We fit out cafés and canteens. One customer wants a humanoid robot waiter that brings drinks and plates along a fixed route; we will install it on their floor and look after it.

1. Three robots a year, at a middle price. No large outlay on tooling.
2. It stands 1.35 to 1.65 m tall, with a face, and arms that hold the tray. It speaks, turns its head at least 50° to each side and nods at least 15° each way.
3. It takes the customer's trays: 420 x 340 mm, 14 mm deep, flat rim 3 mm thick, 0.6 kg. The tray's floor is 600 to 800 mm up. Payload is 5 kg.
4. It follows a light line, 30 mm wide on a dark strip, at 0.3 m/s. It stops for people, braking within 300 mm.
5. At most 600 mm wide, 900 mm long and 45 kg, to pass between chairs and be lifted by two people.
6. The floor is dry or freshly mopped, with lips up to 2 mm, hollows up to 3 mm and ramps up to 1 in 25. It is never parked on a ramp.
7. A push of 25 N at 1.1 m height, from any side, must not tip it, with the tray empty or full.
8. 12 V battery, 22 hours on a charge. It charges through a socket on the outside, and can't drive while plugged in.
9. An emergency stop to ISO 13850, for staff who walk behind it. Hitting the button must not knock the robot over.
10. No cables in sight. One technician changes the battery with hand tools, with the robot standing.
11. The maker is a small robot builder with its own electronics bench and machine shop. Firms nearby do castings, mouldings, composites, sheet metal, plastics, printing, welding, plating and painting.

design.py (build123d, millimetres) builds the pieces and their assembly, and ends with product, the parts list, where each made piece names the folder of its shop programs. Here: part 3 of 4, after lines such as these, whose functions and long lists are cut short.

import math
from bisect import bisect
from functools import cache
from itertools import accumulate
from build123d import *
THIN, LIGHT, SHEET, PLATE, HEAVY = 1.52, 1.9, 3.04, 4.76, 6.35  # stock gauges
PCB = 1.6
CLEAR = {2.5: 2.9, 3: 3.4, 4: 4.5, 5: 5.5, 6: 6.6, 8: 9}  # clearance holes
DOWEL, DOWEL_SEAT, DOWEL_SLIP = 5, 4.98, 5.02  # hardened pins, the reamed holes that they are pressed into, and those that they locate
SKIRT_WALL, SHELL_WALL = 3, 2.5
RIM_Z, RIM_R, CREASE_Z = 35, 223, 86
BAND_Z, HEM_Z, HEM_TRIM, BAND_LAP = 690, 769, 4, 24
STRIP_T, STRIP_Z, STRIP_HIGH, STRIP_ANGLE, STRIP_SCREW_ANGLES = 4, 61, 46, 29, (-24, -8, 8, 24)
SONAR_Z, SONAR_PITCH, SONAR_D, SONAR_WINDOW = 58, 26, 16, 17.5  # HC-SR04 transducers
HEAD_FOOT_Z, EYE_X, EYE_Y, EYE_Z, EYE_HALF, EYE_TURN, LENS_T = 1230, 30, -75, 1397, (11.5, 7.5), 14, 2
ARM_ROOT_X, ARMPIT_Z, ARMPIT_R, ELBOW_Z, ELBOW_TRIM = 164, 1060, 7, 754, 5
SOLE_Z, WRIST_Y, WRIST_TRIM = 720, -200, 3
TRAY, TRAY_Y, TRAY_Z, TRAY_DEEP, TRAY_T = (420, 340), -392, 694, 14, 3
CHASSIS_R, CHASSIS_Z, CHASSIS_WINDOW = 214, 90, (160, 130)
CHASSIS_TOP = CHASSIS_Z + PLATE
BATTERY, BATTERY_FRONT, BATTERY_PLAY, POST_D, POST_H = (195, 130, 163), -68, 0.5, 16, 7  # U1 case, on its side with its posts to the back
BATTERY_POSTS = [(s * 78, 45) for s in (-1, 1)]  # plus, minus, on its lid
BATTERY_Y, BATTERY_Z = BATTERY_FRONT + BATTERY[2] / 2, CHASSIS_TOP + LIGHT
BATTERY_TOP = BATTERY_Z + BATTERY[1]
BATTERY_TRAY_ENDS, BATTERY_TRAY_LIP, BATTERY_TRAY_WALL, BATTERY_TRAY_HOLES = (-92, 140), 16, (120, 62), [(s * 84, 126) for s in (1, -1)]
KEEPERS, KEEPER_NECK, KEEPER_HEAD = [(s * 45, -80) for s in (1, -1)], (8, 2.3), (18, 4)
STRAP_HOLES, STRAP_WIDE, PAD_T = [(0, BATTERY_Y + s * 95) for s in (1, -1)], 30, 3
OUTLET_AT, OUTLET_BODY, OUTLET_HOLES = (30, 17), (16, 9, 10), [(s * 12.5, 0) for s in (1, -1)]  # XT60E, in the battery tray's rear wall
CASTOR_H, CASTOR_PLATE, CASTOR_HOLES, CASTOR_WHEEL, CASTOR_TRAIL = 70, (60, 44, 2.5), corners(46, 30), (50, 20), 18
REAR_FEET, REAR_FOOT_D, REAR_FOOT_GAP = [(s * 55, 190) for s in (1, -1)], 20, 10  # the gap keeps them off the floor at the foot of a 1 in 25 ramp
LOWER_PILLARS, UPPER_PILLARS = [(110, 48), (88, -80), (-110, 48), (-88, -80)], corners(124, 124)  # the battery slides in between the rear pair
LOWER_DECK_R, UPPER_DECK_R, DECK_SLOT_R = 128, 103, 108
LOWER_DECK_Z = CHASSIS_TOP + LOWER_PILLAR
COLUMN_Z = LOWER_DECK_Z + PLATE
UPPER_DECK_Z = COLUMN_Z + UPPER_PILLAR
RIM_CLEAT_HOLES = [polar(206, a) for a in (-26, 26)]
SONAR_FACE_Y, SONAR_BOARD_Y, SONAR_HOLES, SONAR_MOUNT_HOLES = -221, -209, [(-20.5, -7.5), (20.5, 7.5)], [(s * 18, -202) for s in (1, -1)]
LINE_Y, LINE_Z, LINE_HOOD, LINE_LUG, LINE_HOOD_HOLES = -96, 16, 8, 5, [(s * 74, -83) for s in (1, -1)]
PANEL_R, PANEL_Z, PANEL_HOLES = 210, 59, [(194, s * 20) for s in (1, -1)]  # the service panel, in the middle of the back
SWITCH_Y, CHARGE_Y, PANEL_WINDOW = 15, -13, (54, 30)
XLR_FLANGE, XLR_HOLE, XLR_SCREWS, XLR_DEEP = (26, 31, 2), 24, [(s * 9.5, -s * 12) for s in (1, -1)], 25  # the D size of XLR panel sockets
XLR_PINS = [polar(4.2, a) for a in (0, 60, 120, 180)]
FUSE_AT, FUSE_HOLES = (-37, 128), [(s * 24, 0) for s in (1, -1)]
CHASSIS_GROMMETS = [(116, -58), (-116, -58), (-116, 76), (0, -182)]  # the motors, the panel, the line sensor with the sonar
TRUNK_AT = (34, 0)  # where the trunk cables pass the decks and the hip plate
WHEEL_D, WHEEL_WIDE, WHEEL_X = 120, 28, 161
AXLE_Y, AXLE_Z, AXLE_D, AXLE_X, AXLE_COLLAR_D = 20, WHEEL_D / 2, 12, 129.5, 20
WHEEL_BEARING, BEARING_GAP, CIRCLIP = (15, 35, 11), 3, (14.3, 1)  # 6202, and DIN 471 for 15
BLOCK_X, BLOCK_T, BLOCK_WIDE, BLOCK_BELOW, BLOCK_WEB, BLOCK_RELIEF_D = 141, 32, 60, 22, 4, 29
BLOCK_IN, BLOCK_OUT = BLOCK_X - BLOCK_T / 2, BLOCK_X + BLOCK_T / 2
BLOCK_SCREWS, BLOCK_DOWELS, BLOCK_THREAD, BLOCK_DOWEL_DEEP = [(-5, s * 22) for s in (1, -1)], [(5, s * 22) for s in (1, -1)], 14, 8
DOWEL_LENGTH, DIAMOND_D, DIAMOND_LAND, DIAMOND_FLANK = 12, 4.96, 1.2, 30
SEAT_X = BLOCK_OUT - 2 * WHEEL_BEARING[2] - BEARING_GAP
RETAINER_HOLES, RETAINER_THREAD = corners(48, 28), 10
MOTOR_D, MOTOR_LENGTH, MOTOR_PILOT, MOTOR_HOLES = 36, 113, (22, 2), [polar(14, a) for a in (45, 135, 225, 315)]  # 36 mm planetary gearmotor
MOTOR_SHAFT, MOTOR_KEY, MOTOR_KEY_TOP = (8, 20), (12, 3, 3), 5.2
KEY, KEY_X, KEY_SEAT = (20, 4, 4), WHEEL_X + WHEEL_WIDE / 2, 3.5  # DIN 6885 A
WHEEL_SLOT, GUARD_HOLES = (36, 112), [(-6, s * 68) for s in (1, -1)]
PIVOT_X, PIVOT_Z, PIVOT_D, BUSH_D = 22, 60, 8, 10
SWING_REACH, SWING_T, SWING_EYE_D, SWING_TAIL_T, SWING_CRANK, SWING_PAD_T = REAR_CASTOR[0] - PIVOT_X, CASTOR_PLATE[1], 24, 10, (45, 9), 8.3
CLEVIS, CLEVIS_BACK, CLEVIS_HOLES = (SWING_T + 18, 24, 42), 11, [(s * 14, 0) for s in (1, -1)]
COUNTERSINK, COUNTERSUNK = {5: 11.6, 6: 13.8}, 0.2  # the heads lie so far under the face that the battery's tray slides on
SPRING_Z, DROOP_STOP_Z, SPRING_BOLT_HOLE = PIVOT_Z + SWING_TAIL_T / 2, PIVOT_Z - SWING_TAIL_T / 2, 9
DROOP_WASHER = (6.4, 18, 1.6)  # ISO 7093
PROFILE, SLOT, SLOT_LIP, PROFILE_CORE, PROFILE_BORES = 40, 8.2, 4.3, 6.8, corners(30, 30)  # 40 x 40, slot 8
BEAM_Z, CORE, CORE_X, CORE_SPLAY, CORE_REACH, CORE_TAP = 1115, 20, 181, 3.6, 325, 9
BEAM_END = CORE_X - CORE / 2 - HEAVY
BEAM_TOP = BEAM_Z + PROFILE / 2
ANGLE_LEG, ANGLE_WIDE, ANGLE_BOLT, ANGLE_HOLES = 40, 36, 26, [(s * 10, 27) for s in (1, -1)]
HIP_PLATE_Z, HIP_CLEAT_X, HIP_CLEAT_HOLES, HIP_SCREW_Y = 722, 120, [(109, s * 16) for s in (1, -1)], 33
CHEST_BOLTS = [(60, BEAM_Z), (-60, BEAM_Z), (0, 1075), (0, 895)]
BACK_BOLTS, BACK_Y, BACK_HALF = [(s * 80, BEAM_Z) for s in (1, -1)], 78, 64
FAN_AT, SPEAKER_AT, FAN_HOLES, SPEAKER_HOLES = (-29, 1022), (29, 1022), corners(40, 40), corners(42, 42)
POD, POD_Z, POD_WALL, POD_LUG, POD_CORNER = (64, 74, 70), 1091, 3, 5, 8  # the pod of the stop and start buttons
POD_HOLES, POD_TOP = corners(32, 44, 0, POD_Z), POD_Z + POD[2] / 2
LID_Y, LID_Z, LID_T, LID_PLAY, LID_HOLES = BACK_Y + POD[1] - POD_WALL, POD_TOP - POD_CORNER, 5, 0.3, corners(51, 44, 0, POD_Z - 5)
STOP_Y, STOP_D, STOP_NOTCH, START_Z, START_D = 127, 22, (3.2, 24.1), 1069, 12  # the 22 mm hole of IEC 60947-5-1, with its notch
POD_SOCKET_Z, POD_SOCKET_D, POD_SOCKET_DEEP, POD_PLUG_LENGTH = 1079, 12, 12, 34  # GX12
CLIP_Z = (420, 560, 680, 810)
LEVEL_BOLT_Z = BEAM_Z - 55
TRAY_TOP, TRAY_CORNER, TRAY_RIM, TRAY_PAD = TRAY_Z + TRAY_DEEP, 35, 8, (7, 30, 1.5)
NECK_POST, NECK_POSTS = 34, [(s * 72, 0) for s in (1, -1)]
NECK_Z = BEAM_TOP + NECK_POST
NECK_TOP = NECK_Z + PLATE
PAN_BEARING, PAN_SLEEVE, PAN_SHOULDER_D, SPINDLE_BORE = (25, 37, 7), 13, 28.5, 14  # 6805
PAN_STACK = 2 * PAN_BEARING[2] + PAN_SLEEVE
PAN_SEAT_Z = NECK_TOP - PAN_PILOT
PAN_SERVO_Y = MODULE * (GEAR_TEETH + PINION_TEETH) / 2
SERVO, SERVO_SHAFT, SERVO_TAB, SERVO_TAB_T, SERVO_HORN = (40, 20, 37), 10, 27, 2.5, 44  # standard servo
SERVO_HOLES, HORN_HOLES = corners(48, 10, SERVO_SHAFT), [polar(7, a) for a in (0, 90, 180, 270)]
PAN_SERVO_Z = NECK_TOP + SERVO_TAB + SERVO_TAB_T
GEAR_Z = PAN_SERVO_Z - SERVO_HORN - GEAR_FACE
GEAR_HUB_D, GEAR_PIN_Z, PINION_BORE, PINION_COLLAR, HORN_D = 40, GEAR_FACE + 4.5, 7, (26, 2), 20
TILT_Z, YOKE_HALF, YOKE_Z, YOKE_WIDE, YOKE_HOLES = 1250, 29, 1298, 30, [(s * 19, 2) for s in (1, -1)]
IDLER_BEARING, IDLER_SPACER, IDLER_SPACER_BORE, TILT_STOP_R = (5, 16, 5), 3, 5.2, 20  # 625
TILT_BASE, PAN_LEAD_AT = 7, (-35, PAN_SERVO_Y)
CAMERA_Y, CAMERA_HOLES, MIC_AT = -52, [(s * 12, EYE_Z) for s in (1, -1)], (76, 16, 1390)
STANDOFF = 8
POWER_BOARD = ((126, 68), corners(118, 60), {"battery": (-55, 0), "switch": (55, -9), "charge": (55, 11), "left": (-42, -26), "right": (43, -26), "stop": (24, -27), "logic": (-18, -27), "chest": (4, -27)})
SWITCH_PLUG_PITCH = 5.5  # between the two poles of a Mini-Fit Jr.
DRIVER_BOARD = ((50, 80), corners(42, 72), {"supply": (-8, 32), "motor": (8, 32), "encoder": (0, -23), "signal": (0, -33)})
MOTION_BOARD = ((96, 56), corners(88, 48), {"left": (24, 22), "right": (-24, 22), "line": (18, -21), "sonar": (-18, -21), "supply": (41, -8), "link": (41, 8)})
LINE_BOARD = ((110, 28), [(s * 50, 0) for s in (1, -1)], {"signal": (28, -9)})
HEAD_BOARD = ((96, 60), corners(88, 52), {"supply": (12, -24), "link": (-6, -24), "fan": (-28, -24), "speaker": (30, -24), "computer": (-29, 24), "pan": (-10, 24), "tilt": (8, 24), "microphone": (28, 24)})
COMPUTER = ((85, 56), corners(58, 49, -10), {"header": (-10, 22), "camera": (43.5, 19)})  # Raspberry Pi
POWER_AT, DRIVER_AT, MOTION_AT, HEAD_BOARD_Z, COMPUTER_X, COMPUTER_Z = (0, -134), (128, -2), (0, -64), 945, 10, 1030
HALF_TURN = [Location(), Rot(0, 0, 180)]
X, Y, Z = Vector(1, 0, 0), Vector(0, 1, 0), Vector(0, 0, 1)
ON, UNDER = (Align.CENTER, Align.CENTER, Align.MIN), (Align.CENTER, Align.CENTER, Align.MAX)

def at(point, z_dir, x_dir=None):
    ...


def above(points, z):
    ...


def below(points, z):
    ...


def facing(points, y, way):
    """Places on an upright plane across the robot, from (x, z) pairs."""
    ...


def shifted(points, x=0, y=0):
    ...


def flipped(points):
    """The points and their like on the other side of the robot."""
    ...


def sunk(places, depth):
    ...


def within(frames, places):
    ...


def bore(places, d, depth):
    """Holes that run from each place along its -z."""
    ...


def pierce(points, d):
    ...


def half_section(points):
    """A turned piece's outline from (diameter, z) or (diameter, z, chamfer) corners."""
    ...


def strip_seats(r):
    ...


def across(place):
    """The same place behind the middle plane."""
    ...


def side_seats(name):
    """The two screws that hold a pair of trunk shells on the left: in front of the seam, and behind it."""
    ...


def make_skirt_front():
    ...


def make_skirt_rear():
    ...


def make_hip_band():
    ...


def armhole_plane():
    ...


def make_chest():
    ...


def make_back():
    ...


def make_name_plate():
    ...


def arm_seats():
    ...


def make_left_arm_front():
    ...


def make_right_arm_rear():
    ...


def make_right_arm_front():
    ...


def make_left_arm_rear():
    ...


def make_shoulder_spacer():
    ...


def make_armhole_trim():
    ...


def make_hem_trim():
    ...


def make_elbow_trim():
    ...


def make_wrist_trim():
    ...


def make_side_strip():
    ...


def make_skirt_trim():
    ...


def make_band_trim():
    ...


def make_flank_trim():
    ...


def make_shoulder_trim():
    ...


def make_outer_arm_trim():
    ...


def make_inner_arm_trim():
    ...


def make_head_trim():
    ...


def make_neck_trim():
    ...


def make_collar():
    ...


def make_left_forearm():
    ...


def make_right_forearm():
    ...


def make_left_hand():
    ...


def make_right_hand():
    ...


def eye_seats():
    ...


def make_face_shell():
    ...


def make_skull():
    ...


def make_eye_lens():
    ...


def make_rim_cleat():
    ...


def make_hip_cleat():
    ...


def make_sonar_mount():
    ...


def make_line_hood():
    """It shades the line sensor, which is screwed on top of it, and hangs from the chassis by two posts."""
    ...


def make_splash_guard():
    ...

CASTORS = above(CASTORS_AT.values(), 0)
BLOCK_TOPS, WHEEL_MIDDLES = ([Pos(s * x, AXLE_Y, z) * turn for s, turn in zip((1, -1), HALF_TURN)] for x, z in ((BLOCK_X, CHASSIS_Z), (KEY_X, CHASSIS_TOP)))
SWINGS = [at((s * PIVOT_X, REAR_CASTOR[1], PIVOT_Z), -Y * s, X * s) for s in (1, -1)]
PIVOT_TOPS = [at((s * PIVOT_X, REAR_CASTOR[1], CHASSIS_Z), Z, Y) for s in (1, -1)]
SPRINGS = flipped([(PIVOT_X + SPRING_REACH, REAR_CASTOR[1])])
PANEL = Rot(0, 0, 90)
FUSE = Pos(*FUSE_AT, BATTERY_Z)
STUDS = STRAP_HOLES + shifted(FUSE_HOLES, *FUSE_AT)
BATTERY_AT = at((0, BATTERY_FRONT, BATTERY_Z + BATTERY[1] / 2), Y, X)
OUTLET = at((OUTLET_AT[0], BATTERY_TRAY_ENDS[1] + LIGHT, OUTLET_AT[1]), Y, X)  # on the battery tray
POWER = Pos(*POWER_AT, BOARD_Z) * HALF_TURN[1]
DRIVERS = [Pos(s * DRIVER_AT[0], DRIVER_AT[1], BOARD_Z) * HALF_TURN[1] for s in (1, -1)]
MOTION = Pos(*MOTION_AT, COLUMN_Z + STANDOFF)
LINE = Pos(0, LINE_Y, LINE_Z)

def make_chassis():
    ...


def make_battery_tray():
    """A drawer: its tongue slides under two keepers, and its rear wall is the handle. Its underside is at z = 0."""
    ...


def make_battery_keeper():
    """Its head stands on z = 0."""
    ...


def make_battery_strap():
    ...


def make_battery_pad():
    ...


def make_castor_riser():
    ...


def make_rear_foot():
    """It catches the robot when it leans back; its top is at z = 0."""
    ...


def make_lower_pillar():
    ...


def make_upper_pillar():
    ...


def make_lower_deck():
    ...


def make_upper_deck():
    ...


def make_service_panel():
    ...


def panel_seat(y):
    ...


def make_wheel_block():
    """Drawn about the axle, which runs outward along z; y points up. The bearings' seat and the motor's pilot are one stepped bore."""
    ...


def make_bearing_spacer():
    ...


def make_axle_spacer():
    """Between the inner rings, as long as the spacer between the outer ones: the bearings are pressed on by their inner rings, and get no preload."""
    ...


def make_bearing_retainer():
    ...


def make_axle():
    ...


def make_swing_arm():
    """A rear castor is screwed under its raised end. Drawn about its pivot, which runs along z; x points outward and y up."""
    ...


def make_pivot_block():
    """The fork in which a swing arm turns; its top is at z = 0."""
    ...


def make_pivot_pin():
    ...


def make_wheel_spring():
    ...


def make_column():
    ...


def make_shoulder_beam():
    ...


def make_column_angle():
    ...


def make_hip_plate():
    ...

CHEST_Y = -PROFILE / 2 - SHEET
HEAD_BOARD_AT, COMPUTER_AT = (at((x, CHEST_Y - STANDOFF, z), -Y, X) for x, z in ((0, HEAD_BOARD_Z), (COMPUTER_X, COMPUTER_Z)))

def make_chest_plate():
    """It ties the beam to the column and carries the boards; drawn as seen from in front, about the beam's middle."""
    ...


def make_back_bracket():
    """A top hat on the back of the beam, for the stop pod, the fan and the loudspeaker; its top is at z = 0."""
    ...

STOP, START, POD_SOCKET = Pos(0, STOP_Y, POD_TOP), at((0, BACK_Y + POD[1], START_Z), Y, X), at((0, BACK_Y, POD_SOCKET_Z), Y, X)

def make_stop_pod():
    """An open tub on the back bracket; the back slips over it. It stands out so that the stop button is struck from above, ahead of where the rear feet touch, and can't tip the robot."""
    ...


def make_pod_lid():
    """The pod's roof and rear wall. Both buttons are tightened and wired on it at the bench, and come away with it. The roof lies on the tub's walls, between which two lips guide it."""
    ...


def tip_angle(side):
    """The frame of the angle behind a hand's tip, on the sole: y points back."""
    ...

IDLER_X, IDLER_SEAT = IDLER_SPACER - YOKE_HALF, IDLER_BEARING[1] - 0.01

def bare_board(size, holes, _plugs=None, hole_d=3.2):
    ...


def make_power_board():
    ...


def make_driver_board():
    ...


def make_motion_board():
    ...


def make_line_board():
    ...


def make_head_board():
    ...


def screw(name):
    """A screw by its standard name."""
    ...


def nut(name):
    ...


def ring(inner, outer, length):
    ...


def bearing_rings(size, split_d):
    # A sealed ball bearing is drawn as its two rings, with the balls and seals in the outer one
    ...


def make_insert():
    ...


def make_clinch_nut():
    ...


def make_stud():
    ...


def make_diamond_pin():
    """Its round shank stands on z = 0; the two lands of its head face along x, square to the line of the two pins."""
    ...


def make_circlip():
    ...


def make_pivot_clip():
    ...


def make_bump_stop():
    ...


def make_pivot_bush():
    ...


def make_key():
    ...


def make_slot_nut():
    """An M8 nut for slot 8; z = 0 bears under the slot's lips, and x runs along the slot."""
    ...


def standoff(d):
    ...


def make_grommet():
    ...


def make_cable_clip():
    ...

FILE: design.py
# ------------------------------------------------------------------ bought units
def make_battery():
    with BuildPart() as battery:
        with BuildSketch():
            RectangleRounded(*BATTERY[:2], 5)
        extrude(amount=BATTERY[2])
        with Locations(*above(BATTERY_POSTS, BATTERY[2])):
            Cylinder(POST_D / 2, POST_H, align=ON)
        bore(above(BATTERY_POSTS, BATTERY[2] + POST_H), 6, 12)
    return battery.part


def make_cable_lug():
    with BuildPart() as lug:
        with BuildSketch():
            Circle(6)
            Rectangle(12, 6, align=(Align.MIN, Align.CENTER))
            Circle(3.2, mode=Mode.SUBTRACT)
        extrude(amount=1)
        with Locations(at((10, 0, 2.5), X)):
            Cylinder(3, 10, align=ON)
    return lug.part


def make_terminal_boot():
    """It grips the post, and covers lug and screw; z = 0 is the post's top."""
    with BuildPart() as boot:
        with Locations((0, 0, -POST_H)):
            Cylinder(POST_D / 2 + 2, POST_H + 8, align=ON)
        with Locations((0, 0, -2)):
            Box(26, 10, 10, align=(Align.MIN, Align.CENTER, Align.MIN))
            Box(26, 6.4, 8, align=(Align.MIN, Align.CENTER, Align.MIN), mode=Mode.SUBTRACT)
        bore([Pos(0, 0, 6)], POST_D - 0.4, POST_H + 6)
    return boot.part


def make_battery_outlet():
    with BuildPart() as outlet:
        with BuildSketch():
            RectangleRounded(34, 16, 4)
            pierce(OUTLET_HOLES, CLEAR[3])
        extrude(amount=3)
        with BuildSketch():
            RectangleRounded(*OUTLET_BODY[:2], 1)
        extrude(amount=OUTLET_BODY[2], both=True)
    return outlet.part


def make_fuse_holder():
    with BuildPart() as holder:
        Box(58, 16, 3, align=ON)
        Box(36, 16, 22, align=ON)
        bore(above(FUSE_HOLES, 3), CLEAR[4], 3)
    return holder.part


def make_main_switch():
    with BuildPart() as switch:
        Box(21, 15, 2, align=ON)
        Box(19, 12.7, 11, align=UNDER)
        Box(7.8, 4.8, 17.1, align=UNDER)
        with BuildSketch(Plane.XZ):
            Polygon((-8.3, 2), (8.3, 2), (8.3, 5.1), (-8.3, 3), align=None)
        extrude(amount=5, both=True)
    return switch.part


def make_charge_socket():
    """A female four-pole XLR without a latch, so that its plug pulls free."""
    with BuildPart() as socket:
        with BuildSketch():
            RectangleRounded(*XLR_FLANGE[:2], 3)
            pierce(XLR_SCREWS, CLEAR[3])
        extrude(amount=XLR_FLANGE[2])
        Cylinder(XLR_HOLE / 2 - 0.2, XLR_DEEP - 6, align=UNDER)
        with Locations(*XLR_PINS):
            Cylinder(1.3, XLR_DEEP, align=UNDER)
        with BuildSketch(Plane.XY.offset(XLR_FLANGE[2])):
            Circle(9.6)
            Circle(7.8, mode=Mode.SUBTRACT)
            with Locations(*XLR_PINS):
                Circle(0.8)
        extrude(amount=-14, mode=Mode.SUBTRACT)
    return socket.part


def make_pod_socket():
    """A keyed three-pole GX12; z = 0 bears on the panel."""
    with BuildPart() as socket:
        revolve(half_section([(0, -POD_SOCKET_DEEP), (7, -POD_SOCKET_DEEP), (7, -8), (POD_SOCKET_D, -8), (POD_SOCKET_D, 0), (15, 0), (15, 2), (POD_SOCKET_D, 2), (POD_SOCKET_D, 10), (9.2, 10), (9.2, 2), (0, 2)]))
    return socket.part


def make_pod_plug():
    """Drawn as it sits on its socket, with its knurled ring screwed home."""
    with BuildPart() as part:
        revolve(half_section([(0, 2), (9, 2), (9, 10), (POD_SOCKET_D, 10), (POD_SOCKET_D, 5), (15, 5, 0.5), (15, 14, 0.5), (11, 14), (11, POD_PLUG_LENGTH, 1), (0, POD_PLUG_LENGTH)]))
    return part.part

def make_stop_button():
    with BuildPart() as button:
        revolve(half_section([(0, -12), (STOP_D, -12), (STOP_D, 0), (30, 0), (30, 22), (20, 22), (20, 27), (40, 27), (40, 38, 5), (0, 38)]))
        with Locations((0, 0, -12)):
            Box(15, 15, 28, align=UNDER)
        Box(STOP_NOTCH[0] - 0.4, STOP_D / 2 + 1.5, 2.5, align=(Align.CENTER, Align.MAX, Align.MAX))  # the lug that keeps it from turning
    return button.part


def make_start_button():
    with BuildPart() as button:
        revolve(half_section([(0, -20), (10, -20), (10, -10), (START_D, -10), (START_D, 0), (17, 0), (17, 3, 1), (11, 3), (11, 5, 1), (0, 5)]))
    return button.part


def make_castor_plate():
    with BuildPart() as plate:
        with BuildSketch(Plane.XY.offset(CASTOR_H)):
            RectangleRounded(*CASTOR_PLATE[:2], 5)
            pierce(CASTOR_HOLES, CLEAR[5])
        extrude(amount=-CASTOR_PLATE[2])
        with Locations((0, 0, CASTOR_H)):
            Cylinder(5, 14, align=UNDER)
        with Locations((0, 0, CASTOR_H - 12)):
            Cylinder(9, 2, align=UNDER)
    return plate.part


def make_castor_fork():
    axle, wide, crown = (CASTOR_TRAIL, CASTOR_WHEEL[0] / 2), CASTOR_WHEEL[1] / 2, CASTOR_H - CASTOR_PLATE[2] - 0.1
    with BuildPart() as fork:
        with BuildSketch(Plane.YZ):
            Polygon((-13, 61), (axle[0] - 7, axle[1] - 6), (axle[0] + 7, axle[1] - 6), (axle[0] + 7, 40), (14, 61), align=None)
        extrude(amount=wide + 3, both=True)
        Box(2 * wide + 0.6, 80, 2 * (CASTOR_H - 12), mode=Mode.SUBTRACT)
        with Locations((0, 0, crown)):
            Cylinder(20, crown - CASTOR_H + 11.9, align=UNDER)
        bore([Pos(0, 0, CASTOR_H)], 10.1, 12)
        with Locations(at((0, *axle), X)):
            Cylinder(3, 2 * wide + 9)
    return fork.part


def make_castor_wheel():
    d, half = CASTOR_WHEEL[0], CASTOR_WHEEL[1] / 2
    with BuildPart() as wheel:
        revolve(half_section([(6.1, -half), (d, -half, 3), (d, half, 3), (6.1, half)]))
    return wheel.part


def make_wheel():
    with BuildPart() as wheel:
        revolve(half_section([(AXLE_D, 0, 0.5), (32, 0), (38, 9), (88, 9), (94, 0), (WHEEL_D, 0, 3), (WHEEL_D, WHEEL_WIDE, 3), (94, WHEEL_WIDE), (88, WHEEL_WIDE - 9), (38, WHEEL_WIDE - 9),
                              (32, WHEEL_WIDE), (AXLE_D, WHEEL_WIDE)]))
        Box(KEY_SEAT + KEY[2] + 0.3, KEY[1] + 0.03, WHEEL_WIDE, align=(Align.MIN, Align.CENTER, Align.MIN), mode=Mode.SUBTRACT)
    return wheel.part


def make_gearmotor():
    """Its mounting face is z = 0; gearbox, motor and encoder lie behind that, in line."""
    with BuildPart() as unit:
        revolve(half_section([(0, -MOTOR_LENGTH), (32, -MOTOR_LENGTH, 1), (32, -100), (35, -100, 1), (35, -43), (MOTOR_D, -43), (MOTOR_D, 0, 0.5), (MOTOR_PILOT[0], 0), (*MOTOR_PILOT, 0.3),
                              (0, MOTOR_PILOT[1])]))
        bore([Pos(0, 0, MOTOR_PILOT[1])], MOTOR_SHAFT[0] + 0.06, MOTOR_PILOT[1] + 16)
        bore(above(MOTOR_HOLES, 0), 3, 6)
    return unit.part


def make_gearmotor_shaft():
    """With the key that it is sold with."""
    with BuildPart() as shaft:
        revolve(half_section([(0, -16), (MOTOR_SHAFT[0], -16), (*MOTOR_SHAFT, 0.5), (0, MOTOR_SHAFT[1])]))
        with BuildSketch(Plane((MOTOR_KEY_TOP, 0, MOTOR_SHAFT[1] - 2.5 - MOTOR_KEY[0] / 2), x_dir=Z, z_dir=X)):
            SlotOverall(*MOTOR_KEY[:2])
        extrude(amount=-MOTOR_KEY[2])
    return shaft.part


def make_servo():
    with BuildPart() as servo:
        with BuildSketch():
            with Locations((SERVO_SHAFT, 0)):
                RectangleRounded(*SERVO[:2], 2.5)
        extrude(amount=SERVO[2])
        with BuildSketch(Plane.XY.offset(SERVO_TAB)):
            with Locations((SERVO_SHAFT, 0)):
                RectangleRounded(55, SERVO[1] - 1, 2)
            pierce(SERVO_HOLES, CLEAR[3])
        extrude(amount=SERVO_TAB_T)
        bore([Pos(0, 0, SERVO[2])], 6.05, 10)
    return servo.part


def make_servo_horn():
    """The 25-tooth output spline with its metal disc."""
    with BuildPart() as horn:
        revolve(half_section([(0, SERVO[2] - 10), (6, SERVO[2] - 10), (6, SERVO[2] + 0.3), (9, SERVO[2] + 0.3), (9, SERVO_HORN - 3), (HORN_D, SERVO_HORN - 3), (HORN_D, SERVO_HORN), (0, SERVO_HORN)]))
        bore(above(HORN_HOLES, SERVO_HORN), 3, 3)
    return horn.part


def make_sonar():
    """HC-SR04: its board's front is z = 0."""
    with BuildPart() as sonar:
        with BuildSketch():
            Rectangle(45, 20)
            pierce(SONAR_HOLES, 2.4)
        extrude(amount=-PCB)
        cans = [(s * SONAR_PITCH / 2, 0) for s in (1, -1)]
        with Locations(*cans):
            Cylinder(SONAR_D / 2, SONAR_BOARD_Y - SONAR_FACE_Y, align=ON)
        bore(above(cans, SONAR_BOARD_Y - SONAR_FACE_Y), SONAR_D - 3, 2)
        with Locations((0, 7, -PCB)):
            Box(12, 5, 6, align=UNDER)
    return sonar.part


def make_camera():
    """A two-lens USB camera: its board's front is z = 0."""
    with BuildPart() as camera:
        with BuildSketch():
            RectangleRounded(2 * EYE_X + 20, 18, 2)
            pierce(shifted(CAMERA_HOLES, 0, -EYE_Z), 3.2)
        extrude(amount=-PCB)
        with Locations(*flipped([(EYE_X, 0)])):
            Box(15, 15, 6, align=ON)
            Cylinder(6, 16, align=ON)
        with Locations((0, 0, -PCB)):
            Box(10, 6, 5, align=UNDER)
    return camera.part


def make_computer():
    size, holes, plugs = COMPUTER
    with BuildPart() as computer:
        add(bare_board(size, holes, hole_d=2.75))
        for x, y, long, wide, high in ((34, 19, 19, 14, 16), (34, 1, 19, 14, 16), (33, -18, 21, 16, 13.5), (*plugs["header"], 50, 5, 8.5), (-12, 0, 15, 15, 6), (-12, -24, 15, 8, 6)):
            with Locations((x, y, PCB)):
                Box(long, wide, high, align=ON)
    return computer.part


def make_fan():
    with BuildPart() as fan:
        with BuildSketch():
            RectangleRounded(50, 50, 4)
            Circle(23, mode=Mode.SUBTRACT)
            Circle(11)
            with PolarLocations(17, 7):
                Rectangle(14, 5, rotation=20)
            pierce(FAN_HOLES, CLEAR[3])
        extrude(amount=10)
    return fan.part


def make_loudspeaker():
    with BuildPart() as speaker:
        with BuildSketch():
            RectangleRounded(52, 52, 5)
            pierce(SPEAKER_HOLES, CLEAR[3])
        extrude(amount=2)
        revolve(half_section([(0, 1), (48, 1), (30, 12), (34, 12), (34, 24), (0, 24)]))
        Cone(22, 8, 8, align=ON, mode=Mode.SUBTRACT)
    return speaker.part


# ------------------------------------------------------------------ the tray and what it serves
def dish(long, wide, high, slope, wall, corner):
    """A rectangular dish with sloping sides."""
    with BuildPart() as part:
        for inset, z, mode in ((0, 0, Mode.ADD), (wall, wall, Mode.SUBTRACT)):
            with BuildSketch(Plane.XY.offset(z)):
                RectangleRounded(long - 2 * slope - inset, wide - 2 * slope - inset, corner * 0.6)
            with BuildSketch(Plane.XY.offset(high)):
                RectangleRounded(long - 3 * inset, wide - 3 * inset, corner - inset)
            loft(mode=mode)
    return part.part


def make_tray():
    with BuildPart() as tray:
        with BuildSketch(Plane.XY.offset(TRAY_DEEP)):
            RectangleRounded(*TRAY, TRAY_CORNER)
            RectangleRounded(TRAY[0] - 2 * TRAY_RIM, TRAY[1] - 2 * TRAY_RIM, TRAY_CORNER - TRAY_RIM, mode=Mode.SUBTRACT)
        extrude(amount=-TRAY_T)
        add(dish(TRAY[0] - TRAY_RIM, TRAY[1] - TRAY_RIM, TRAY_DEEP, 20, TRAY_T, TRAY_CORNER - TRAY_RIM / 2))
    return tray.part


LINER, SAUCER_FLOOR = (352, 272, 0.3), 5
GLASSES = [(s * 108, -378) for s in (1, -1)]


def make_liner():
    with BuildPart() as liner:
        with BuildSketch():
            RectangleRounded(*LINER[:2], 12)
        extrude(amount=LINER[2])
    return liner.part


def make_saucer():
    with BuildPart() as saucer:
        revolve(half_section([(0, 0), (56, 0), (100, 14), (100, 17), (56, SAUCER_FLOOR), (0, SAUCER_FLOOR)]))
    return saucer.part


def make_tea_glass():
    with BuildPart() as glass:
        with BuildSketch(Plane.XZ):
            with BuildLine():
                Spline((20, 0), (24, 20), (17.5, 50), (23, 84))
                Spline((21.5, 84), (16, 50), (22, 22), (17, 7))
                Line((23, 84), (21.5, 84))
                Polyline((17, 7), (0, 7), (0, 0), (20, 0))
            make_face()
        revolve()
    return glass.part


def make_dessert_plate():
    return dish(98, 220, 20, 12, 3, 6)


# ------------------------------------------------------------------ fasteners, by where they go
# The set screw, the wheel screws, the spring guides, the idler screw and the screws of motors, servo discs and arms are fitted with medium thread-locker.
SCREWS = {
    "Pillar screw": "ISO7380 M6x16", "Battery tray screw": "ISO7380 M5x8", "Keeper screw": "ISO7380 M5x12", "Terminal screw": "ISO4017 M6x10", "Outlet screw": "ISO7380 M3x10",
    "Castor screw": "ISO7380 M5x30", "Rear castor screw": "ISO7380 M5x10", "Pivot block screw": "ISO10642 M5x16", "Rear foot screw": "ISO10642 M5x16", "Spring bolt": "ISO10642 M6x50",
    "Wheel block screw": "ISO7380 M6x16", "Retainer screw": "ISO7380 M4x10", "Motor screw": "ISO7380 M3x8", "Wheel screw": "ISO7380 M4x12", "Guard screw": "ISO7380 M4x8",
    "Panel screw": "ISO7380 M4x6", "Socket screw": "ISO7380 M3x6", "Pod screw": "ISO7380 M4x10", "Lid screw": "ISO7380 M4x10",
    "Rim cleat screw": "ISO7380 M4x12", "Sonar mount screw": "TAPPING 3.5x13", "Line hood screw": "ISO7380 M4x10", "Sonar screw": "TAPPING 2.2x6.5", "Line board screw": "TAPPING 2.9x9.5", "Board screw": "ISO7380 M3x6",
    "Computer screw": "ISO7380 M2.5x6", "Column screw": "ISO4762 M5x16", "Angle screw": "ISO7380 M5x14", "Slot bolt": "ISO7380 M8x14", "Back bolt": "ISO7380 M8x12",
    "Beam bolt": "ISO7380 M8x60", "Hip cleat screw": "ISO7380 M4x16", "Fan screw": "ISO7380 M3x18", "Speaker screw": "ISO7380 M3x10", "Neck bolt": "ISO4762 M8x50",
    "Housing screw": "ISO4762 M4x10", "Spindle screw": "ISO7380 M4x12", "Gear set screw": "ISO4026 M5x8", "Servo screw": "ISO7380 M3x8", "Pinion screw": "ISO7380 M3x10",
    "Horn screw": "ISO7380 M3x6", "Idler screw": "ISO7380 M5x16", "Yoke screw": "ISO7380 M4x12", "Collar screw": "TAPPING 3.5x13", "Shoulder cleat screw": "TAPPING 3.5x13",
    "Face screw": "TAPPING 3.5x13", "Camera screw": "TAPPING 2.9x9.5", "Skull screw": "TAPPING 3.5x16", "Strip screw": "ISO7380 M4x16", "Band screw": "ISO7380 M4x12",
    "Torso screw": "ISO7380 M4x10", "Shoulder screw": "ISO4762 M5x16", "Arm pivot bolt": "ISO4017 M8x45", "Levelling bolt": "ISO4017 M6x30", "Rib screw": "ISO7380 M4x10",
    "Arm shell screw": "ISO7380 M4x10", "Sole screw": "ISO7380 M4x10", "Tip angle screw": "ISO7380 M3x6", "Tip screw": "ISO7380 M3x6", "Rail screw": "ISO7380 M4x12",
    "Hand screw": "TAPPING 2.9x9.5",
}


def screws(role, places):
    return [place * screw(SCREWS[role]) for place in places]


def laid(piece, places):
    return [place * piece for place in places]


def slot_nuts(bolts, sheet, along):
    """A nut in the profile's slot behind each bolt that clamps a sheet of that thickness."""
    return [at(p.position, Plane(p).z_dir, along) for p in sunk(bolts, sheet + SLOT_LIP)]


def along_axle(x, points=((0, 0),), turn=0):
    """Places in both wheel drives, x from the robot's middle; their z points outward."""
    return [at((0, AXLE_Y, AXLE_Z), X * s, Y * s) * Rot(0, 0, turn) * p for s in (1, -1) for p in above(points, x)]


def lead(d, colour, *way):
    """A cable along straight runs with round corners. A point is (x, y, z) on the frame, or (x, y, z, body)."""
    points, bodies = [Vector(tuple(p)[:3]) for p in way], [(*p, "frame")[3] for p in way]
    runs = [(b - a).normalized() for a, b in zip(points, points[1:])]
    through = [(bodies[0], points[0], runs[0])]
    for k, (before, after) in enumerate(zip(runs, runs[1:]), 1):
        room = min((points[k] - points[n]).length * (0.95 if n in (0, len(runs)) else 0.48) for n in (k - 1, k + 1))
        back = min(5 * d * math.tan(math.radians(before.get_angle(after) / 2)) + 1, room)
        through += [(bodies[k], points[k] - before * back, before), (bodies[k], points[k] + after * back, after)]
    through.append((bodies[-1], points[-1], runs[-1]))
    return {"d": d, "finish": f"{colour} plastic", "through": [[body, [round(v, 1) for v in p], [round(v, 3) for v in t]] for body, p, t in through]}


def cores(d, colours, step, *way):
    """Single wires that run side by side."""
    return [lead(d, colour, *((*(Vector(tuple(p)[:3]) + Vector(step) * (k - (len(colours) - 1) / 2)), *tuple(p)[3:]) for p in way)) for k, colour in enumerate(colours)]


def plug(frame, board, name, rise=28, beside=0):
    """A lead's end in a board's socket, and a point straight out from it."""
    x, y = board[2][name]
    return [tuple((frame * Pos(x + beside, y, PCB + z)).position) for z in (0, rise)]


SERVO_LEAD = ["brown", "red", "orange"]


def harness():
    """Every lead of the robot; those of the head hang in a slack bow in the skull"""
    # A lead of several cores is drawn as one sheath, which ends in the middle of its plug
    power, motion, head = (lambda *a, f=f, b=b, **k: plug(f, b, *a, **k) for f, b in ((POWER, POWER_BOARD), (MOTION, MOTION_BOARD), (HEAD_BOARD_AT, HEAD_BOARD)))
    plus, minus = (tuple((BATTERY_AT * Pos(x, y - 20, BATTERY[2] + POST_H + 2.5)).position) for x, y in BATTERY_POSTS)
    (fuse_x, fuse_y), fuse_z, (out_x, out_y, out_z) = FUSE_AT, BATTERY_Z + 22, (Pos(0, 0, CHASSIS_TOP) * OUTLET).position
    trunk_x, slot_y, over_beam, (inlet_x, inlet_y, inlet_z) = TRUNK_AT[0] - 2, -DECK_SLOT_R, BEAM_TOP + 8, power("battery")[0]
    panel = lambda r, y: tuple((PANEL * Pos(r, y, PANEL_Z)).position)
    rising = lambda hole, dx, dy, low, high: [(hole[0] + dx, hole[1] + dy, z) for z in (low, high)]
    charge_pin = lambda k, deep: tuple((PANEL * panel_seat(CHARGE_Y) * Pos(*XLR_PINS[k], -deep)).position)
    from_panel = lambda dx, dy, dz: [(dx, 164, 64 + dz), (dx, CHASSIS_GROMMETS[2][1] + dy, 64 + dz), *rising(CHASSIS_GROMMETS[2], dx, dy, 64 + dz, 128 + dz),
                                     (dx - 146, 52, 134 + dz), (dx - 146, -70, 134 + dz), (dx - 108, -130, 134 + dz)]
    to_pod = lambda x: [(x - 12, slot_y + 3, 200), (x - 8, slot_y + 3, 292), (trunk_x + x, -30, 292), (trunk_x + x, 8, 292), (trunk_x + x, 8, 850), (20 + x, 38, 930), (x, 44, 1030),
                        (x, 44, POD_SOCKET_Z), (x, BACK_Y - POD_SOCKET_DEEP, POD_SOCKET_Z)]
    start_y, block_y, block_z, tail_y = BACK_Y + POD[1] - 20, STOP_Y - 7.5, POD_TOP - 40, BACK_Y + POD_PLUG_LENGTH
    # From the pod's plug the buttons' leads double back, so that the lid comes 70 mm away before it is unplugged
    slack = lambda s, z: [(s * 1.5, tail_y, z), (s * 1.5, tail_y + 7, z), (s * 17, tail_y + 7, z), (s * 17, BACK_Y + 13, z)]
    leads = [
        lead(3.6, "red", plus, (*plus[:2], 162), (fuse_x - 12, fuse_y, 162), (fuse_x - 12, fuse_y, fuse_z)),
        lead(3.6, "red", (fuse_x + 12, fuse_y, fuse_z), (fuse_x + 12, fuse_y, 152), (out_x - 3.6, 108, 152), (out_x - 3.6, 108, out_z), (out_x - 3.6, out_y - OUTLET_BODY[2], out_z)),
        lead(3.6, "black", minus, (*minus[:2], 162), (out_x + 3.6, 108, 162), (out_x + 3.6, 108, out_z), (out_x + 3.6, out_y - OUTLET_BODY[2], out_z)),
        *(lead(3.6, colour, (out_x + s * 3.6, out_y + OUTLET_BODY[2], out_z), (out_x + s * 3.6, 180 - s * 2, out_z), (104, 156, 124 + s * 2), (146, 70, 134 + s * 2), (146, -70, 134 + s * 2),
               (108, inlet_y + s * 2.5, 142), (inlet_x, inlet_y + s * 2.5, 142), (inlet_x, inlet_y + s * 2.5, inlet_z)) for s, colour in ((-1, "red"), (1, "black"))),
        *(lead(2.4, "red", panel(PANEL_R - 17, SWITCH_Y + s * 2), panel(PANEL_R - 29, SWITCH_Y + s * 2), *from_panel(-2.5, s * 1.5, s * 1.5), *power("switch", 30 + s * 1.5, -s * SWITCH_PLUG_PITCH / 2)[::-1]) for s in (1, -1)),
        *(lead(2.2, colour, charge_pin(k, XLR_DEEP), charge_pin(k, XLR_DEEP + 7), *from_panel(2.5, s * 2.5, 7 + s * 2.5), *power("charge", 37 + s * 2.5, beside)[::-1])
          for k, colour, s, beside in ((1, "white", -1, 4), (0, "black", 0, 0), (3, "red", 1, -4))),
        lead(3.5, "grey", *power("logic", 60), (20, slot_y + 3, 284), *motion("supply", 30)[::-1]),
        lead(5, "black", *power("chest", 60), (0, slot_y + 3, 286), (trunk_x + 1, -38, 286), (trunk_x, 0, 286), (trunk_x, 0, 835), (30, -62, 870), *head("supply", 32)[::-1]),
        *(lead(1.8, colour, *power("stop", 50, 2.5 * k), *to_pod(-1.9 * k)) for k, colour in ((1, "yellow"), (0, "yellow"), (-1, "blue"))),
        *(lead(1.8, "yellow", *slack(s, POD_SOCKET_Z + 1), (s * 17, BACK_Y + 13, block_z + 16), (s * 4, BACK_Y + 13, block_z + 16), (s * 4, block_y, block_z + 16)) for s in (1, -1)),
        lead(1.8, "blue", *slack(-1, POD_SOCKET_Z - 2), (-17, BACK_Y + 13, START_Z - 5), (-2, BACK_Y + 13, START_Z - 5), (-2, start_y - 8, START_Z - 2), (-2, start_y, START_Z - 2)),
        lead(1.8, "yellow", (2, start_y, START_Z + 2), (2, STOP_Y - 3, START_Z + 2), (2, STOP_Y - 3, block_z)),
        lead(3, "grey", *motion("link", 26), (trunk_x, -8, 280), (trunk_x, -8, 830), (10, -55, 865), *head("link", 25)[::-1]),
        lead(4.5, "grey", *plug(LINE, LINE_BOARD, "signal", 30), (2.5, -122, 72), *rising(CHASSIS_GROMMETS[3], 2.5, 0, 72, 130), (10, slot_y - 5, 205), (10, slot_y - 5, 274), *motion("line", 20)[::-1]),
        lead(3, "grey", (0, SONAR_BOARD_Y + PCB + 6, SONAR_Z + 7), *rising(CHASSIS_GROMMETS[3], -3, 0, SONAR_Z + 7, 130), (-16, slot_y - 4, 205), (-16, slot_y - 4, 274), *motion("sonar", 20)[::-1]),
        lead(1.8, "green", *head("supply", 22, 6), (14, -45, 895), (0, -42, 895), (0, CHEST_Y - 4.4, CHEST_BOLTS[-1][1])),  # bonds the frame to the minus
        lead(2.5, "black", *head("fan", 20), (-66, -52, 921), (-66, 40, 945), (FAN_AT[0], BACK_Y - 7, 970), (FAN_AT[0], BACK_Y - 7, FAN_AT[1] - 25)),
        lead(2.5, "black", *head("speaker", 20), (66, -52, 921), (66, 40, 945), (SPEAKER_AT[0], BACK_Y - 20, 970), (SPEAKER_AT[0], BACK_Y - 20, SPEAKER_AT[1] - 17)),
        lead(4, "grey", *head("computer", 30), *plug(COMPUTER_AT, COMPUTER, "header", 30)[1:], plug(COMPUTER_AT, COMPUTER, "header", 8.5)[1]),
        *cores(1.2, SERVO_LEAD, (0.9, 0.9, 0.9), (-10, PAN_SERVO_Y, PAN_SERVO_Z - 5), (*PAN_LEAD_AT, PAN_SERVO_Z - 5), (*PAN_LEAD_AT, over_beam), (PAN_LEAD_AT[0], -70, over_beam), *head("pan", 38)[::-1]),
        *cores(1.2, SERVO_LEAD, (1.2, 0, 0), (-3, -2.5, TILT_Z - 10, "neck"), (-3, -2.5, 1195, "neck"), (-3, -2.5, over_beam), (-3, -76, over_beam), *head("tilt", 44)[::-1]),
        lead(3.5, "black", (0, CAMERA_Y + 6.6, EYE_Z, "head"), (0, 68, EYE_Z, "head"), (0, 66, 1345, "head"), (0, 36, 1305, "head"), (0, 29, 1232, "neck"), (1, 1.5, 1232, "neck"), (1, 1.5, over_beam + 1), (1, -45, over_beam + 1),
             (78, -45, 1110), (78, -40, COMPUTER_Z + 19), (COMPUTER_X + 43.5, -40, COMPUTER_Z + 19)),
        lead(2.5, "black", (MIC_AT[0] - 5, *MIC_AT[1:], "head"), (45, *MIC_AT[1:], "head"), (12, 58, 1365, "head"), (-8, 54, 1338, "head"), (-6, 32, 1305, "head"), (-5, 26, 1229, "neck"), (-3.5, 2.5, 1229, "neck"), (-3.5, 2.5, over_beam),
             (-8, -82, over_beam), *head("microphone", 50)[::-1]),
    ]
    for s, name, frame, hole in zip((1, -1), ("left", "right"), DRIVERS, CHASSIS_GROMMETS):
        driver, cap_x = lambda *a, **k: plug(frame, DRIVER_BOARD, *a, **k), s * (BLOCK_IN - MOTOR_LENGTH + 6)
        leads += [
            lead(4.5, "black", *power(name, 48), (s * 106, -100, 152), *driver("supply", 46)[::-1]),
            lead(4.5, "black", (cap_x, AXLE_Y - 16, AXLE_Z - 3), (cap_x, hole[1] - 4, AXLE_Z - 3), *rising(hole, 0, -4, AXLE_Z - 3, 138), *driver("motor", 34)[::-1]),
            lead(3, "grey", (cap_x, AXLE_Y - 16, AXLE_Z + 3), (cap_x, hole[1] + 3, AXLE_Z + 3), *rising(hole, -s * 3, 3, AXLE_Z + 3, 126), (s * 110, -10, 128), *driver("encoder", 24)[::-1]),
            lead(3.5, "grey", *driver("signal", 40), (s * DECK_SLOT_R, 0, 200), (s * DECK_SLOT_R, 0, 270), (s * 50, -30, 275), *motion(name, 21)[::-1]),
        ]
    return leads


if __name__ == "__main__":
    ORIGIN = Location()
    wheel_inner, wheel_outer = bearing_rings(WHEEL_BEARING, 21.4)
    pan_inner, pan_outer = bearing_rings(PAN_BEARING, 28.8)
    idler_inner, idler_outer = bearing_rings(IDLER_BEARING, 8.5)
    insert, clinch_nut = make_insert(), make_clinch_nut()
    wheel_bearings = along_axle(SEAT_X) + along_axle(BLOCK_OUT - WHEEL_BEARING[2])
    pan_bearings = [Pos(0, 0, PAN_SEAT_Z + z) for z in (0, PAN_STACK - PAN_BEARING[2])]
    pivots, charge_socket = sunk(PIVOT_TOPS, CHASSIS_Z - PIVOT_Z), PANEL * panel_seat(CHARGE_Y)
    boards = [(POWER, POWER_BOARD), *((frame, DRIVER_BOARD) for frame in DRIVERS), (MOTION, MOTION_BOARD), (HEAD_BOARD_AT, HEAD_BOARD)]
    board_holes = [frame * p for frame, board in boards for p in above(board[1], 0)]
    computer_holes = within([COMPUTER_AT], above(COMPUTER[1], 0))
    angles = within([Pos(0, 0, z + SHEET) for z in (UPPER_DECK_Z, HIP_PLATE_Z)], within(HALF_TURN, [Pos(0, PROFILE / 2, 0)]))
    column_bolts = within(angles, facing([(0, ANGLE_BOLT)], SHEET, 1)) + facing(CHEST_BOLTS[:1:-1], CHEST_Y, -1)
    beam_bolts, back_bolts = facing(CHEST_BOLTS[:2], CHEST_Y, -1), facing(BACK_BOLTS, PROFILE / 2 + LIGHT, 1)
    neck_bolts = above(NECK_POSTS, NECK_TOP)
    sonar, camera = at((0, SONAR_BOARD_Y, SONAR_Z), -Y, X), at((0, CAMERA_Y, EYE_Z), -Y, X)
    fan, speaker = (at((x, BACK_Y - LIGHT, z), -Y, X) for x, z in (FAN_AT, SPEAKER_AT))
    posts = [p * Rot(0, 0, -90) for p in within([BATTERY_AT], above(BATTERY_POSTS, BATTERY[2] + POST_H))]
    outlet, keeper_top = Pos(0, 0, CHASSIS_TOP) * OUTLET, CHASSIS_TOP + KEEPER_NECK[1] + KEEPER_HEAD[1]
    gear, pinion, idler = Pos(0, 0, GEAR_Z), Pos(0, PAN_SERVO_Y, GEAR_Z), at((IDLER_X, 0, TILT_Z), X)
    strips, bands = within(HALF_TURN, strip_seats(RIM_R + STRIP_T)), within(HALF_TURN, side_seats("band"))
    hems, shoulders = within(HALF_TURN, side_seats("hem")), within(HALF_TURN, side_seats("shoulder"))
    arm_backs = [across(p) for p in arm_seats()] + within(HALF_TURN[1:], arm_seats())
    shoulder_plates = within(HALF_TURN, [at((BEAM_END, 0, BEAM_Z), X, Y)])
    levellers = within(HALF_TURN, [at((CORE_X + CORE / 2, 0, LEVEL_BOLT_Z), X)])
    tip_angles, under_sole = [tip_angle(s) for s in (1, -1)], SOLE_Z - SHEET
    served = TRAY_Z + TRAY_T + LINER[2]

    assembly = Compound(children=[
        ORIGIN * make_skirt_front(),  # Skirt front-1
        ORIGIN * make_skirt_rear(),  # Skirt rear-1
        *laid(make_hip_band(), HALF_TURN),  # Hip band
        ORIGIN * make_chest(),  # Chest-1
        ORIGIN * make_back(),  # Back-1
        ORIGIN * make_name_plate(),  # Name plate-1
        *laid(make_shoulder_spacer(), HALF_TURN),  # Shoulder spacer
        ORIGIN * make_left_arm_front(),  # Left arm front-1
        ORIGIN * make_right_arm_front(),  # Right arm front-1
        HALF_TURN[1] * make_left_arm_rear(),  # Left arm rear-1
        HALF_TURN[1] * make_right_arm_rear(),  # Right arm rear-1
        ORIGIN * make_left_forearm(),  # Left forearm-1
        ORIGIN * make_right_forearm(),  # Right forearm-1
        ORIGIN * make_left_hand(),  # Left hand-1
        ORIGIN * make_right_hand(),  # Right hand-1
        ORIGIN * make_collar(),  # Collar-1
        ORIGIN * make_face_shell(),  # Face shell-1
        ORIGIN * make_skull(),  # Skull-1
        *laid(make_eye_lens(), eye_seats()),  # Eye lens
        *laid(make_side_strip(), HALF_TURN),  # Side strip
        *laid(make_skirt_trim(), HALF_TURN),  # Skirt trim
        *laid(make_band_trim(), HALF_TURN),  # Band trim
        *laid(make_hem_trim(), [Pos(0, 0, HEM_Z - HEM_TRIM) * turn for turn in HALF_TURN]),  # Hem trim
        *laid(make_flank_trim(), HALF_TURN),  # Flank trim
        *laid(make_shoulder_trim(), HALF_TURN),  # Shoulder trim
        *laid(make_armhole_trim(), within(HALF_TURN, [armhole_plane().location])),  # Armhole trim
        ORIGIN * make_neck_trim(),  # Neck trim-1
        ORIGIN * make_head_trim(),  # Head trim-1
        *laid(make_outer_arm_trim(), HALF_TURN),  # Outer arm trim
        *laid(make_inner_arm_trim(), HALF_TURN),  # Inner arm trim
        *laid(make_elbow_trim(), [Pos(0, 0, ELBOW_Z - ELBOW_TRIM) * turn for turn in HALF_TURN]),  # Elbow trim
        *laid(make_wrist_trim(), [Pos(0, WRIST_Y, SOLE_Z) * turn for turn in HALF_TURN]),  # Wrist trim
        Pos(0, TRAY_Y, TRAY_Z) * make_tray(),  # Tray-1
        Pos(0, TRAY_Y, TRAY_Z + TRAY_T) * make_liner(),  # Liner-1
        *laid(make_saucer(), above(GLASSES, served)),  # Saucer
        *laid(make_tea_glass(), above(GLASSES, served + SAUCER_FLOOR)),  # Tea glass
        Pos(0, TRAY_Y, served) * make_dessert_plate(),  # Dessert plate-1

        Pos(0, 0, CHASSIS_Z) * make_chassis(),  # Chassis-1
        *laid(make_grommet(), above(CHASSIS_GROMMETS, CHASSIS_Z) + above([PAN_LEAD_AT], NECK_Z)),  # Grommet
        *laid(make_battery_keeper(), below(KEEPERS, keeper_top)),  # Battery keeper
        *screws("Keeper screw", above(KEEPERS, keeper_top)),  # Keeper screw
        Pos(0, 0, CHASSIS_TOP) * make_battery_tray(),  # Battery tray-1
        *screws("Battery tray screw", above(BATTERY_TRAY_HOLES, BATTERY_Z)),  # Battery tray screw
        *laid(make_stud(), above(STUDS, CHASSIS_TOP)),  # Stud
        BATTERY_AT * make_battery(),  # Battery-1
        Pos(0, BATTERY_Y, BATTERY_TOP - 0.5) * make_battery_pad(),  # Battery pad-1
        Pos(0, BATTERY_Y, BATTERY_Z) * make_battery_strap(),  # Battery strap-1
        FUSE * make_fuse_holder(),  # Fuse holder-1

        *laid(nut("ISO10511 M4"), above(STRAP_HOLES, BATTERY_Z + LIGHT) + within([FUSE], above(FUSE_HOLES, 3))),  # Stud nut
        *laid(make_cable_lug(), posts),  # Cable lug
        *screws("Terminal screw", sunk(posts, -1)),  # Terminal screw
        *laid(make_terminal_boot(), posts),  # Terminal boot
        outlet * make_battery_outlet(),  # Battery outlet-1
        *screws("Outlet screw", within([outlet], above(OUTLET_HOLES, 3))),  # Outlet screw
        *laid(nut("ISO10511 M3"), within([outlet], below(OUTLET_HOLES, -LIGHT))),  # Outlet nut
        *laid(make_castor_riser(), sunk(CASTORS[:2], -CASTOR_H)),  # Castor riser
        *laid(make_castor_plate(), CASTORS),  # Castor plate
        *laid(make_castor_fork(), CASTORS),  # Castor fork
        *laid(make_castor_wheel(), within(CASTORS, [at((0, CASTOR_TRAIL, CASTOR_WHEEL[0] / 2), X)])),  # Castor wheel
        *screws("Castor screw", within(CASTORS[:2], below(CASTOR_HOLES, CASTOR_H - CASTOR_PLATE[2]))),  # Castor screw
        *screws("Rear castor screw", within(CASTORS[2:], below(CASTOR_HOLES, CASTOR_H - CASTOR_PLATE[2]))),  # Rear castor screw
        *laid(make_lower_pillar(), above(LOWER_PILLARS, CHASSIS_TOP)),  # Lower pillar
        *laid(make_upper_pillar(), above(UPPER_PILLARS, COLUMN_Z)),  # Upper pillar
        *screws("Pillar screw", below(LOWER_PILLARS, CHASSIS_Z) + below(UPPER_PILLARS, LOWER_DECK_Z) + above(LOWER_PILLARS, COLUMN_Z) + above(UPPER_PILLARS, UPPER_DECK_Z + SHEET)),  # Pillar screw
        Pos(0, 0, LOWER_DECK_Z) * make_lower_deck(),  # Lower deck-1
        Pos(0, 0, UPPER_DECK_Z) * make_upper_deck(),  # Upper deck-1
        *laid(make_rim_cleat(), HALF_TURN),  # Rim cleat
        *laid(insert, within(HALF_TURN, above(RIM_CLEAT_HOLES, CHASSIS_Z))),  # Rim cleat insert
        *screws("Rim cleat screw", within(HALF_TURN, above(RIM_CLEAT_HOLES, CHASSIS_TOP))),  # Rim cleat screw
        *laid(insert, sunk(strips, STRIP_T + SKIRT_WALL + 0.5)),  # Strip insert
        *screws("Strip screw", strips),  # Strip screw
        *laid(make_splash_guard(), WHEEL_MIDDLES),  # Splash guard
        *screws("Guard screw", within(WHEEL_MIDDLES, above(GUARD_HOLES, 3))),  # Guard screw
        PANEL * make_service_panel(),  # Service panel-1
        *screws("Panel screw", within([PANEL], below(PANEL_HOLES, CHASSIS_Z - THIN))),  # Panel screw
        PANEL * panel_seat(SWITCH_Y) * make_main_switch(),  # Main switch-1
        charge_socket * make_charge_socket(),  # Charge socket-1
        *screws("Socket screw", within([charge_socket], above(XLR_SCREWS, XLR_FLANGE[2]))),  # Socket screw
        ORIGIN * make_sonar_mount(),  # Sonar mount-1
        sonar * make_sonar(),  # Sonar-1
        *screws("Sonar screw", within([sonar], below(SONAR_HOLES, -PCB))),  # Sonar screw
        *screws("Sonar mount screw", above(SONAR_MOUNT_HOLES, CHASSIS_TOP)),  # Sonar mount screw
        Pos(0, LINE_Y, 0) * make_line_hood(),  # Line hood-1
        LINE * make_line_board(),  # Line board-1
        *screws("Line board screw", within([LINE], above(LINE_BOARD[1], PCB))),  # Line board screw
        *screws("Line hood screw", below(LINE_HOOD_HOLES, CHASSIS_Z - LINE_LUG)),  # Line hood screw
        POWER * make_power_board(),  # Power board-1
        *laid(make_driver_board(), DRIVERS),  # Driver board
        MOTION * make_motion_board(),  # Motion board-1
        HEAD_BOARD_AT * make_head_board(),  # Head board-1
        *laid(standoff(3), sunk(board_holes, STANDOFF)),  # Standoff
        *screws("Board screw", sunk(board_holes, -PCB)),  # Board screw

        *laid(make_wheel_block(), along_axle(BLOCK_X)),  # Wheel block
        *laid(ring(0, DOWEL, DOWEL_LENGTH), within(BLOCK_TOPS, above(BLOCK_DOWELS[:1], -BLOCK_DOWEL_DEEP))),  # Wheel block dowel
        *laid(make_diamond_pin(), within(BLOCK_TOPS, above(BLOCK_DOWELS[1:], -BLOCK_DOWEL_DEEP))),  # Wheel block diamond pin
        *screws("Wheel block screw", within(BLOCK_TOPS, above(BLOCK_SCREWS, PLATE))),  # Wheel block screw
        *laid(wheel_outer, wheel_bearings),  # Wheel bearing outer
        *laid(wheel_inner, wheel_bearings),  # Wheel bearing inner
        *laid(make_bearing_spacer(), along_axle(SEAT_X + WHEEL_BEARING[2])),  # Bearing spacer
        *laid(make_axle_spacer(), along_axle(SEAT_X + WHEEL_BEARING[2])),  # Axle spacer
        *laid(make_circlip(), along_axle(SEAT_X - CIRCLIP[1])),  # Circlip
        *laid(make_bearing_retainer(), along_axle(BLOCK_OUT)),  # Bearing retainer
        *screws("Retainer screw", along_axle(BLOCK_OUT + THIN, RETAINER_HOLES)),  # Retainer screw
        *laid(make_gearmotor(), along_axle(BLOCK_IN)),  # Gearmotor
        *laid(make_gearmotor_shaft(), along_axle(BLOCK_IN, turn=90)),  # Gearmotor shaft
        *screws("Motor screw", along_axle(BLOCK_IN + BLOCK_WEB, MOTOR_HOLES)),  # Motor screw
        *laid(make_axle(), along_axle(AXLE_X, turn=90)),  # Axle
        *laid(make_key(), within(along_axle(KEY_X, turn=90), [at((KEY_SEAT, 0, 0), X, Z)])),  # Key
        *laid(make_wheel(), along_axle(WHEEL_X, turn=90)),  # Wheel
        *laid(ring(4.3, 20, 1.5), along_axle(WHEEL_X + WHEEL_WIDE)),  # Wheel washer
        *screws("Wheel screw", along_axle(WHEEL_X + WHEEL_WIDE + 1.5)),  # Wheel screw

        *laid(make_swing_arm(), SWINGS),  # Swing arm
        *laid(make_pivot_bush(), [p * at((s * SWING_T / 2, 0, 0), X * s) for s in (1, -1) for p in pivots]),  # Pivot bush
        *laid(make_pivot_block(), PIVOT_TOPS),  # Pivot block
        *screws("Pivot block screw", within(PIVOT_TOPS, above(CLEVIS_HOLES, PLATE - COUNTERSUNK))),  # Pivot block screw
        *laid(make_pivot_pin(), within(pivots, [at((CLEVIS[0] / 2, 0, 0), -X)])),  # Pivot pin
        *laid(make_pivot_clip(), within(pivots, [at((-CLEVIS[0] / 2 - 0.25, 0, 0), -X, Z)])),  # Pivot clip
        *laid(make_bump_stop(), sunk(CASTORS[2:], -CHASSIS_Z)),  # Bump stop
        *laid(make_rear_foot(), above(REAR_FEET, CHASSIS_Z)),  # Rear foot
        *screws("Rear foot screw", above(REAR_FEET, CHASSIS_TOP - COUNTERSUNK)),  # Rear foot screw
        *laid(make_wheel_spring(), above(SPRINGS, SPRING_Z)),  # Wheel spring
        *screws("Spring bolt", above(SPRINGS, CHASSIS_TOP - COUNTERSUNK)),  # Spring bolt
        *laid(nut("DIN6334 M6"), below(SPRINGS, CHASSIS_Z)),  # Spring guide
        *laid(ring(*DROOP_WASHER), below(SPRINGS, DROOP_STOP_Z)),  # Droop washer
        *laid(nut("ISO7040 M6"), below(SPRINGS, DROOP_STOP_Z - DROOP_WASHER[2])),  # Droop nut

        Pos(0, 0, COLUMN_Z) * make_column(),  # Column-1
        *screws("Column screw", below(PROFILE_BORES, LOWER_DECK_Z)),  # Column screw
        *laid(make_column_angle(), angles),  # Column angle
        *screws("Angle screw", within(angles, above(ANGLE_HOLES, SHEET))),  # Angle screw
        *laid(nut("ISO7040 M5"), within(angles, below(ANGLE_HOLES, -SHEET))),  # Angle nut
        *laid(make_cable_clip(), [Pos(PROFILE / 2, 0, z) for z in CLIP_Z]),  # Cable clip
        Pos(0, 0, HIP_PLATE_Z) * make_hip_plate(),  # Hip plate-1
        *laid(make_hip_cleat(), HALF_TURN),  # Hip cleat
        *screws("Hip cleat screw", within(HALF_TURN, above(HIP_CLEAT_HOLES, HIP_PLATE_Z + SHEET + 6))),  # Hip cleat screw
        *laid(nut("ISO10511 M4"), within(HALF_TURN, below(HIP_CLEAT_HOLES, HIP_PLATE_Z))),  # Hip cleat nut
        *laid(insert, sunk(bands, SHELL_WALL + SKIRT_WALL + 0.8)),  # Band insert
        *screws("Band screw", bands),  # Band screw
        *laid(insert, sunk(hems + shoulders, SHELL_WALL + 0.5)),  # Torso insert
        *screws("Torso screw", hems + shoulders),  # Torso screw
        at((0, 0, BEAM_Z), X, Y) * make_shoulder_beam(),  # Shoulder beam-1
        *screws("Beam bolt", [Pos(0, 0, BEAM_TOP)]),  # Beam bolt
        at((0, -PROFILE / 2, BEAM_Z), -Y, X) * make_chest_plate(),  # Chest plate-1
        *screws("Slot bolt", column_bolts + beam_bolts),  # Slot bolt
        *laid(make_slot_nut(), slot_nuts(column_bolts, SHEET, Z) + slot_nuts(beam_bolts, SHEET, X) + slot_nuts(back_bolts, LIGHT, X) + slot_nuts(neck_bolts, PLATE + NECK_POST, X)),  # Slot nut
        COMPUTER_AT * make_computer(),  # Computer-1
        *laid(standoff(2.5), sunk(computer_holes, STANDOFF)),  # Computer standoff
        *screws("Computer screw", sunk(computer_holes, -PCB)),  # Computer screw
        Pos(0, PROFILE / 2, BEAM_TOP) * make_back_bracket(),  # Back bracket-1
        *screws("Back bolt", back_bolts),  # Back bolt
        fan * make_fan(),  # Fan-1
        *screws("Fan screw", within([fan], above(FAN_HOLES, 10))),  # Fan screw
        speaker * make_loudspeaker(),  # Loudspeaker-1
        *screws("Speaker screw", within([speaker], above(SPEAKER_HOLES, 2))),  # Speaker screw
        *laid(nut("ISO10511 M3"), within([fan], below(FAN_HOLES, -LIGHT)) + within([speaker], below(SPEAKER_HOLES, -LIGHT))),  # Bracket nut
        *laid(clinch_nut, facing(POD_HOLES, BACK_Y - LIGHT, -1)),  # Pod nut
        ORIGIN * make_stop_pod(),  # Stop pod-1
        *screws("Pod screw", facing(POD_HOLES, BACK_Y + POD_LUG, 1)),  # Pod screw
        POD_SOCKET * make_pod_socket(),  # Pod socket-1
        POD_SOCKET * Pos(0, 0, -LIGHT) * Rot(180, 0, 0) * nut("GX12"),  # Pod socket nut-1
        POD_SOCKET * make_pod_plug(),  # Pod plug-1
        *laid(insert, facing(LID_HOLES, LID_Y, 1)),  # Lid insert
        ORIGIN * make_pod_lid(),  # Pod lid-1
        *screws("Lid screw", facing(LID_HOLES, LID_Y + POD_WALL, 1)),  # Lid screw
        STOP * make_stop_button(),  # Stop button-1
        STOP * Pos(0, 0, -LID_T - 6) * ring(STOP_D, 29, 6),  # Stop button nut-1
        START * make_start_button(),  # Start button-1
        START * Pos(0, 0, -POD_WALL - 3) * ring(START_D, 16, 3),  # Start button nut-1
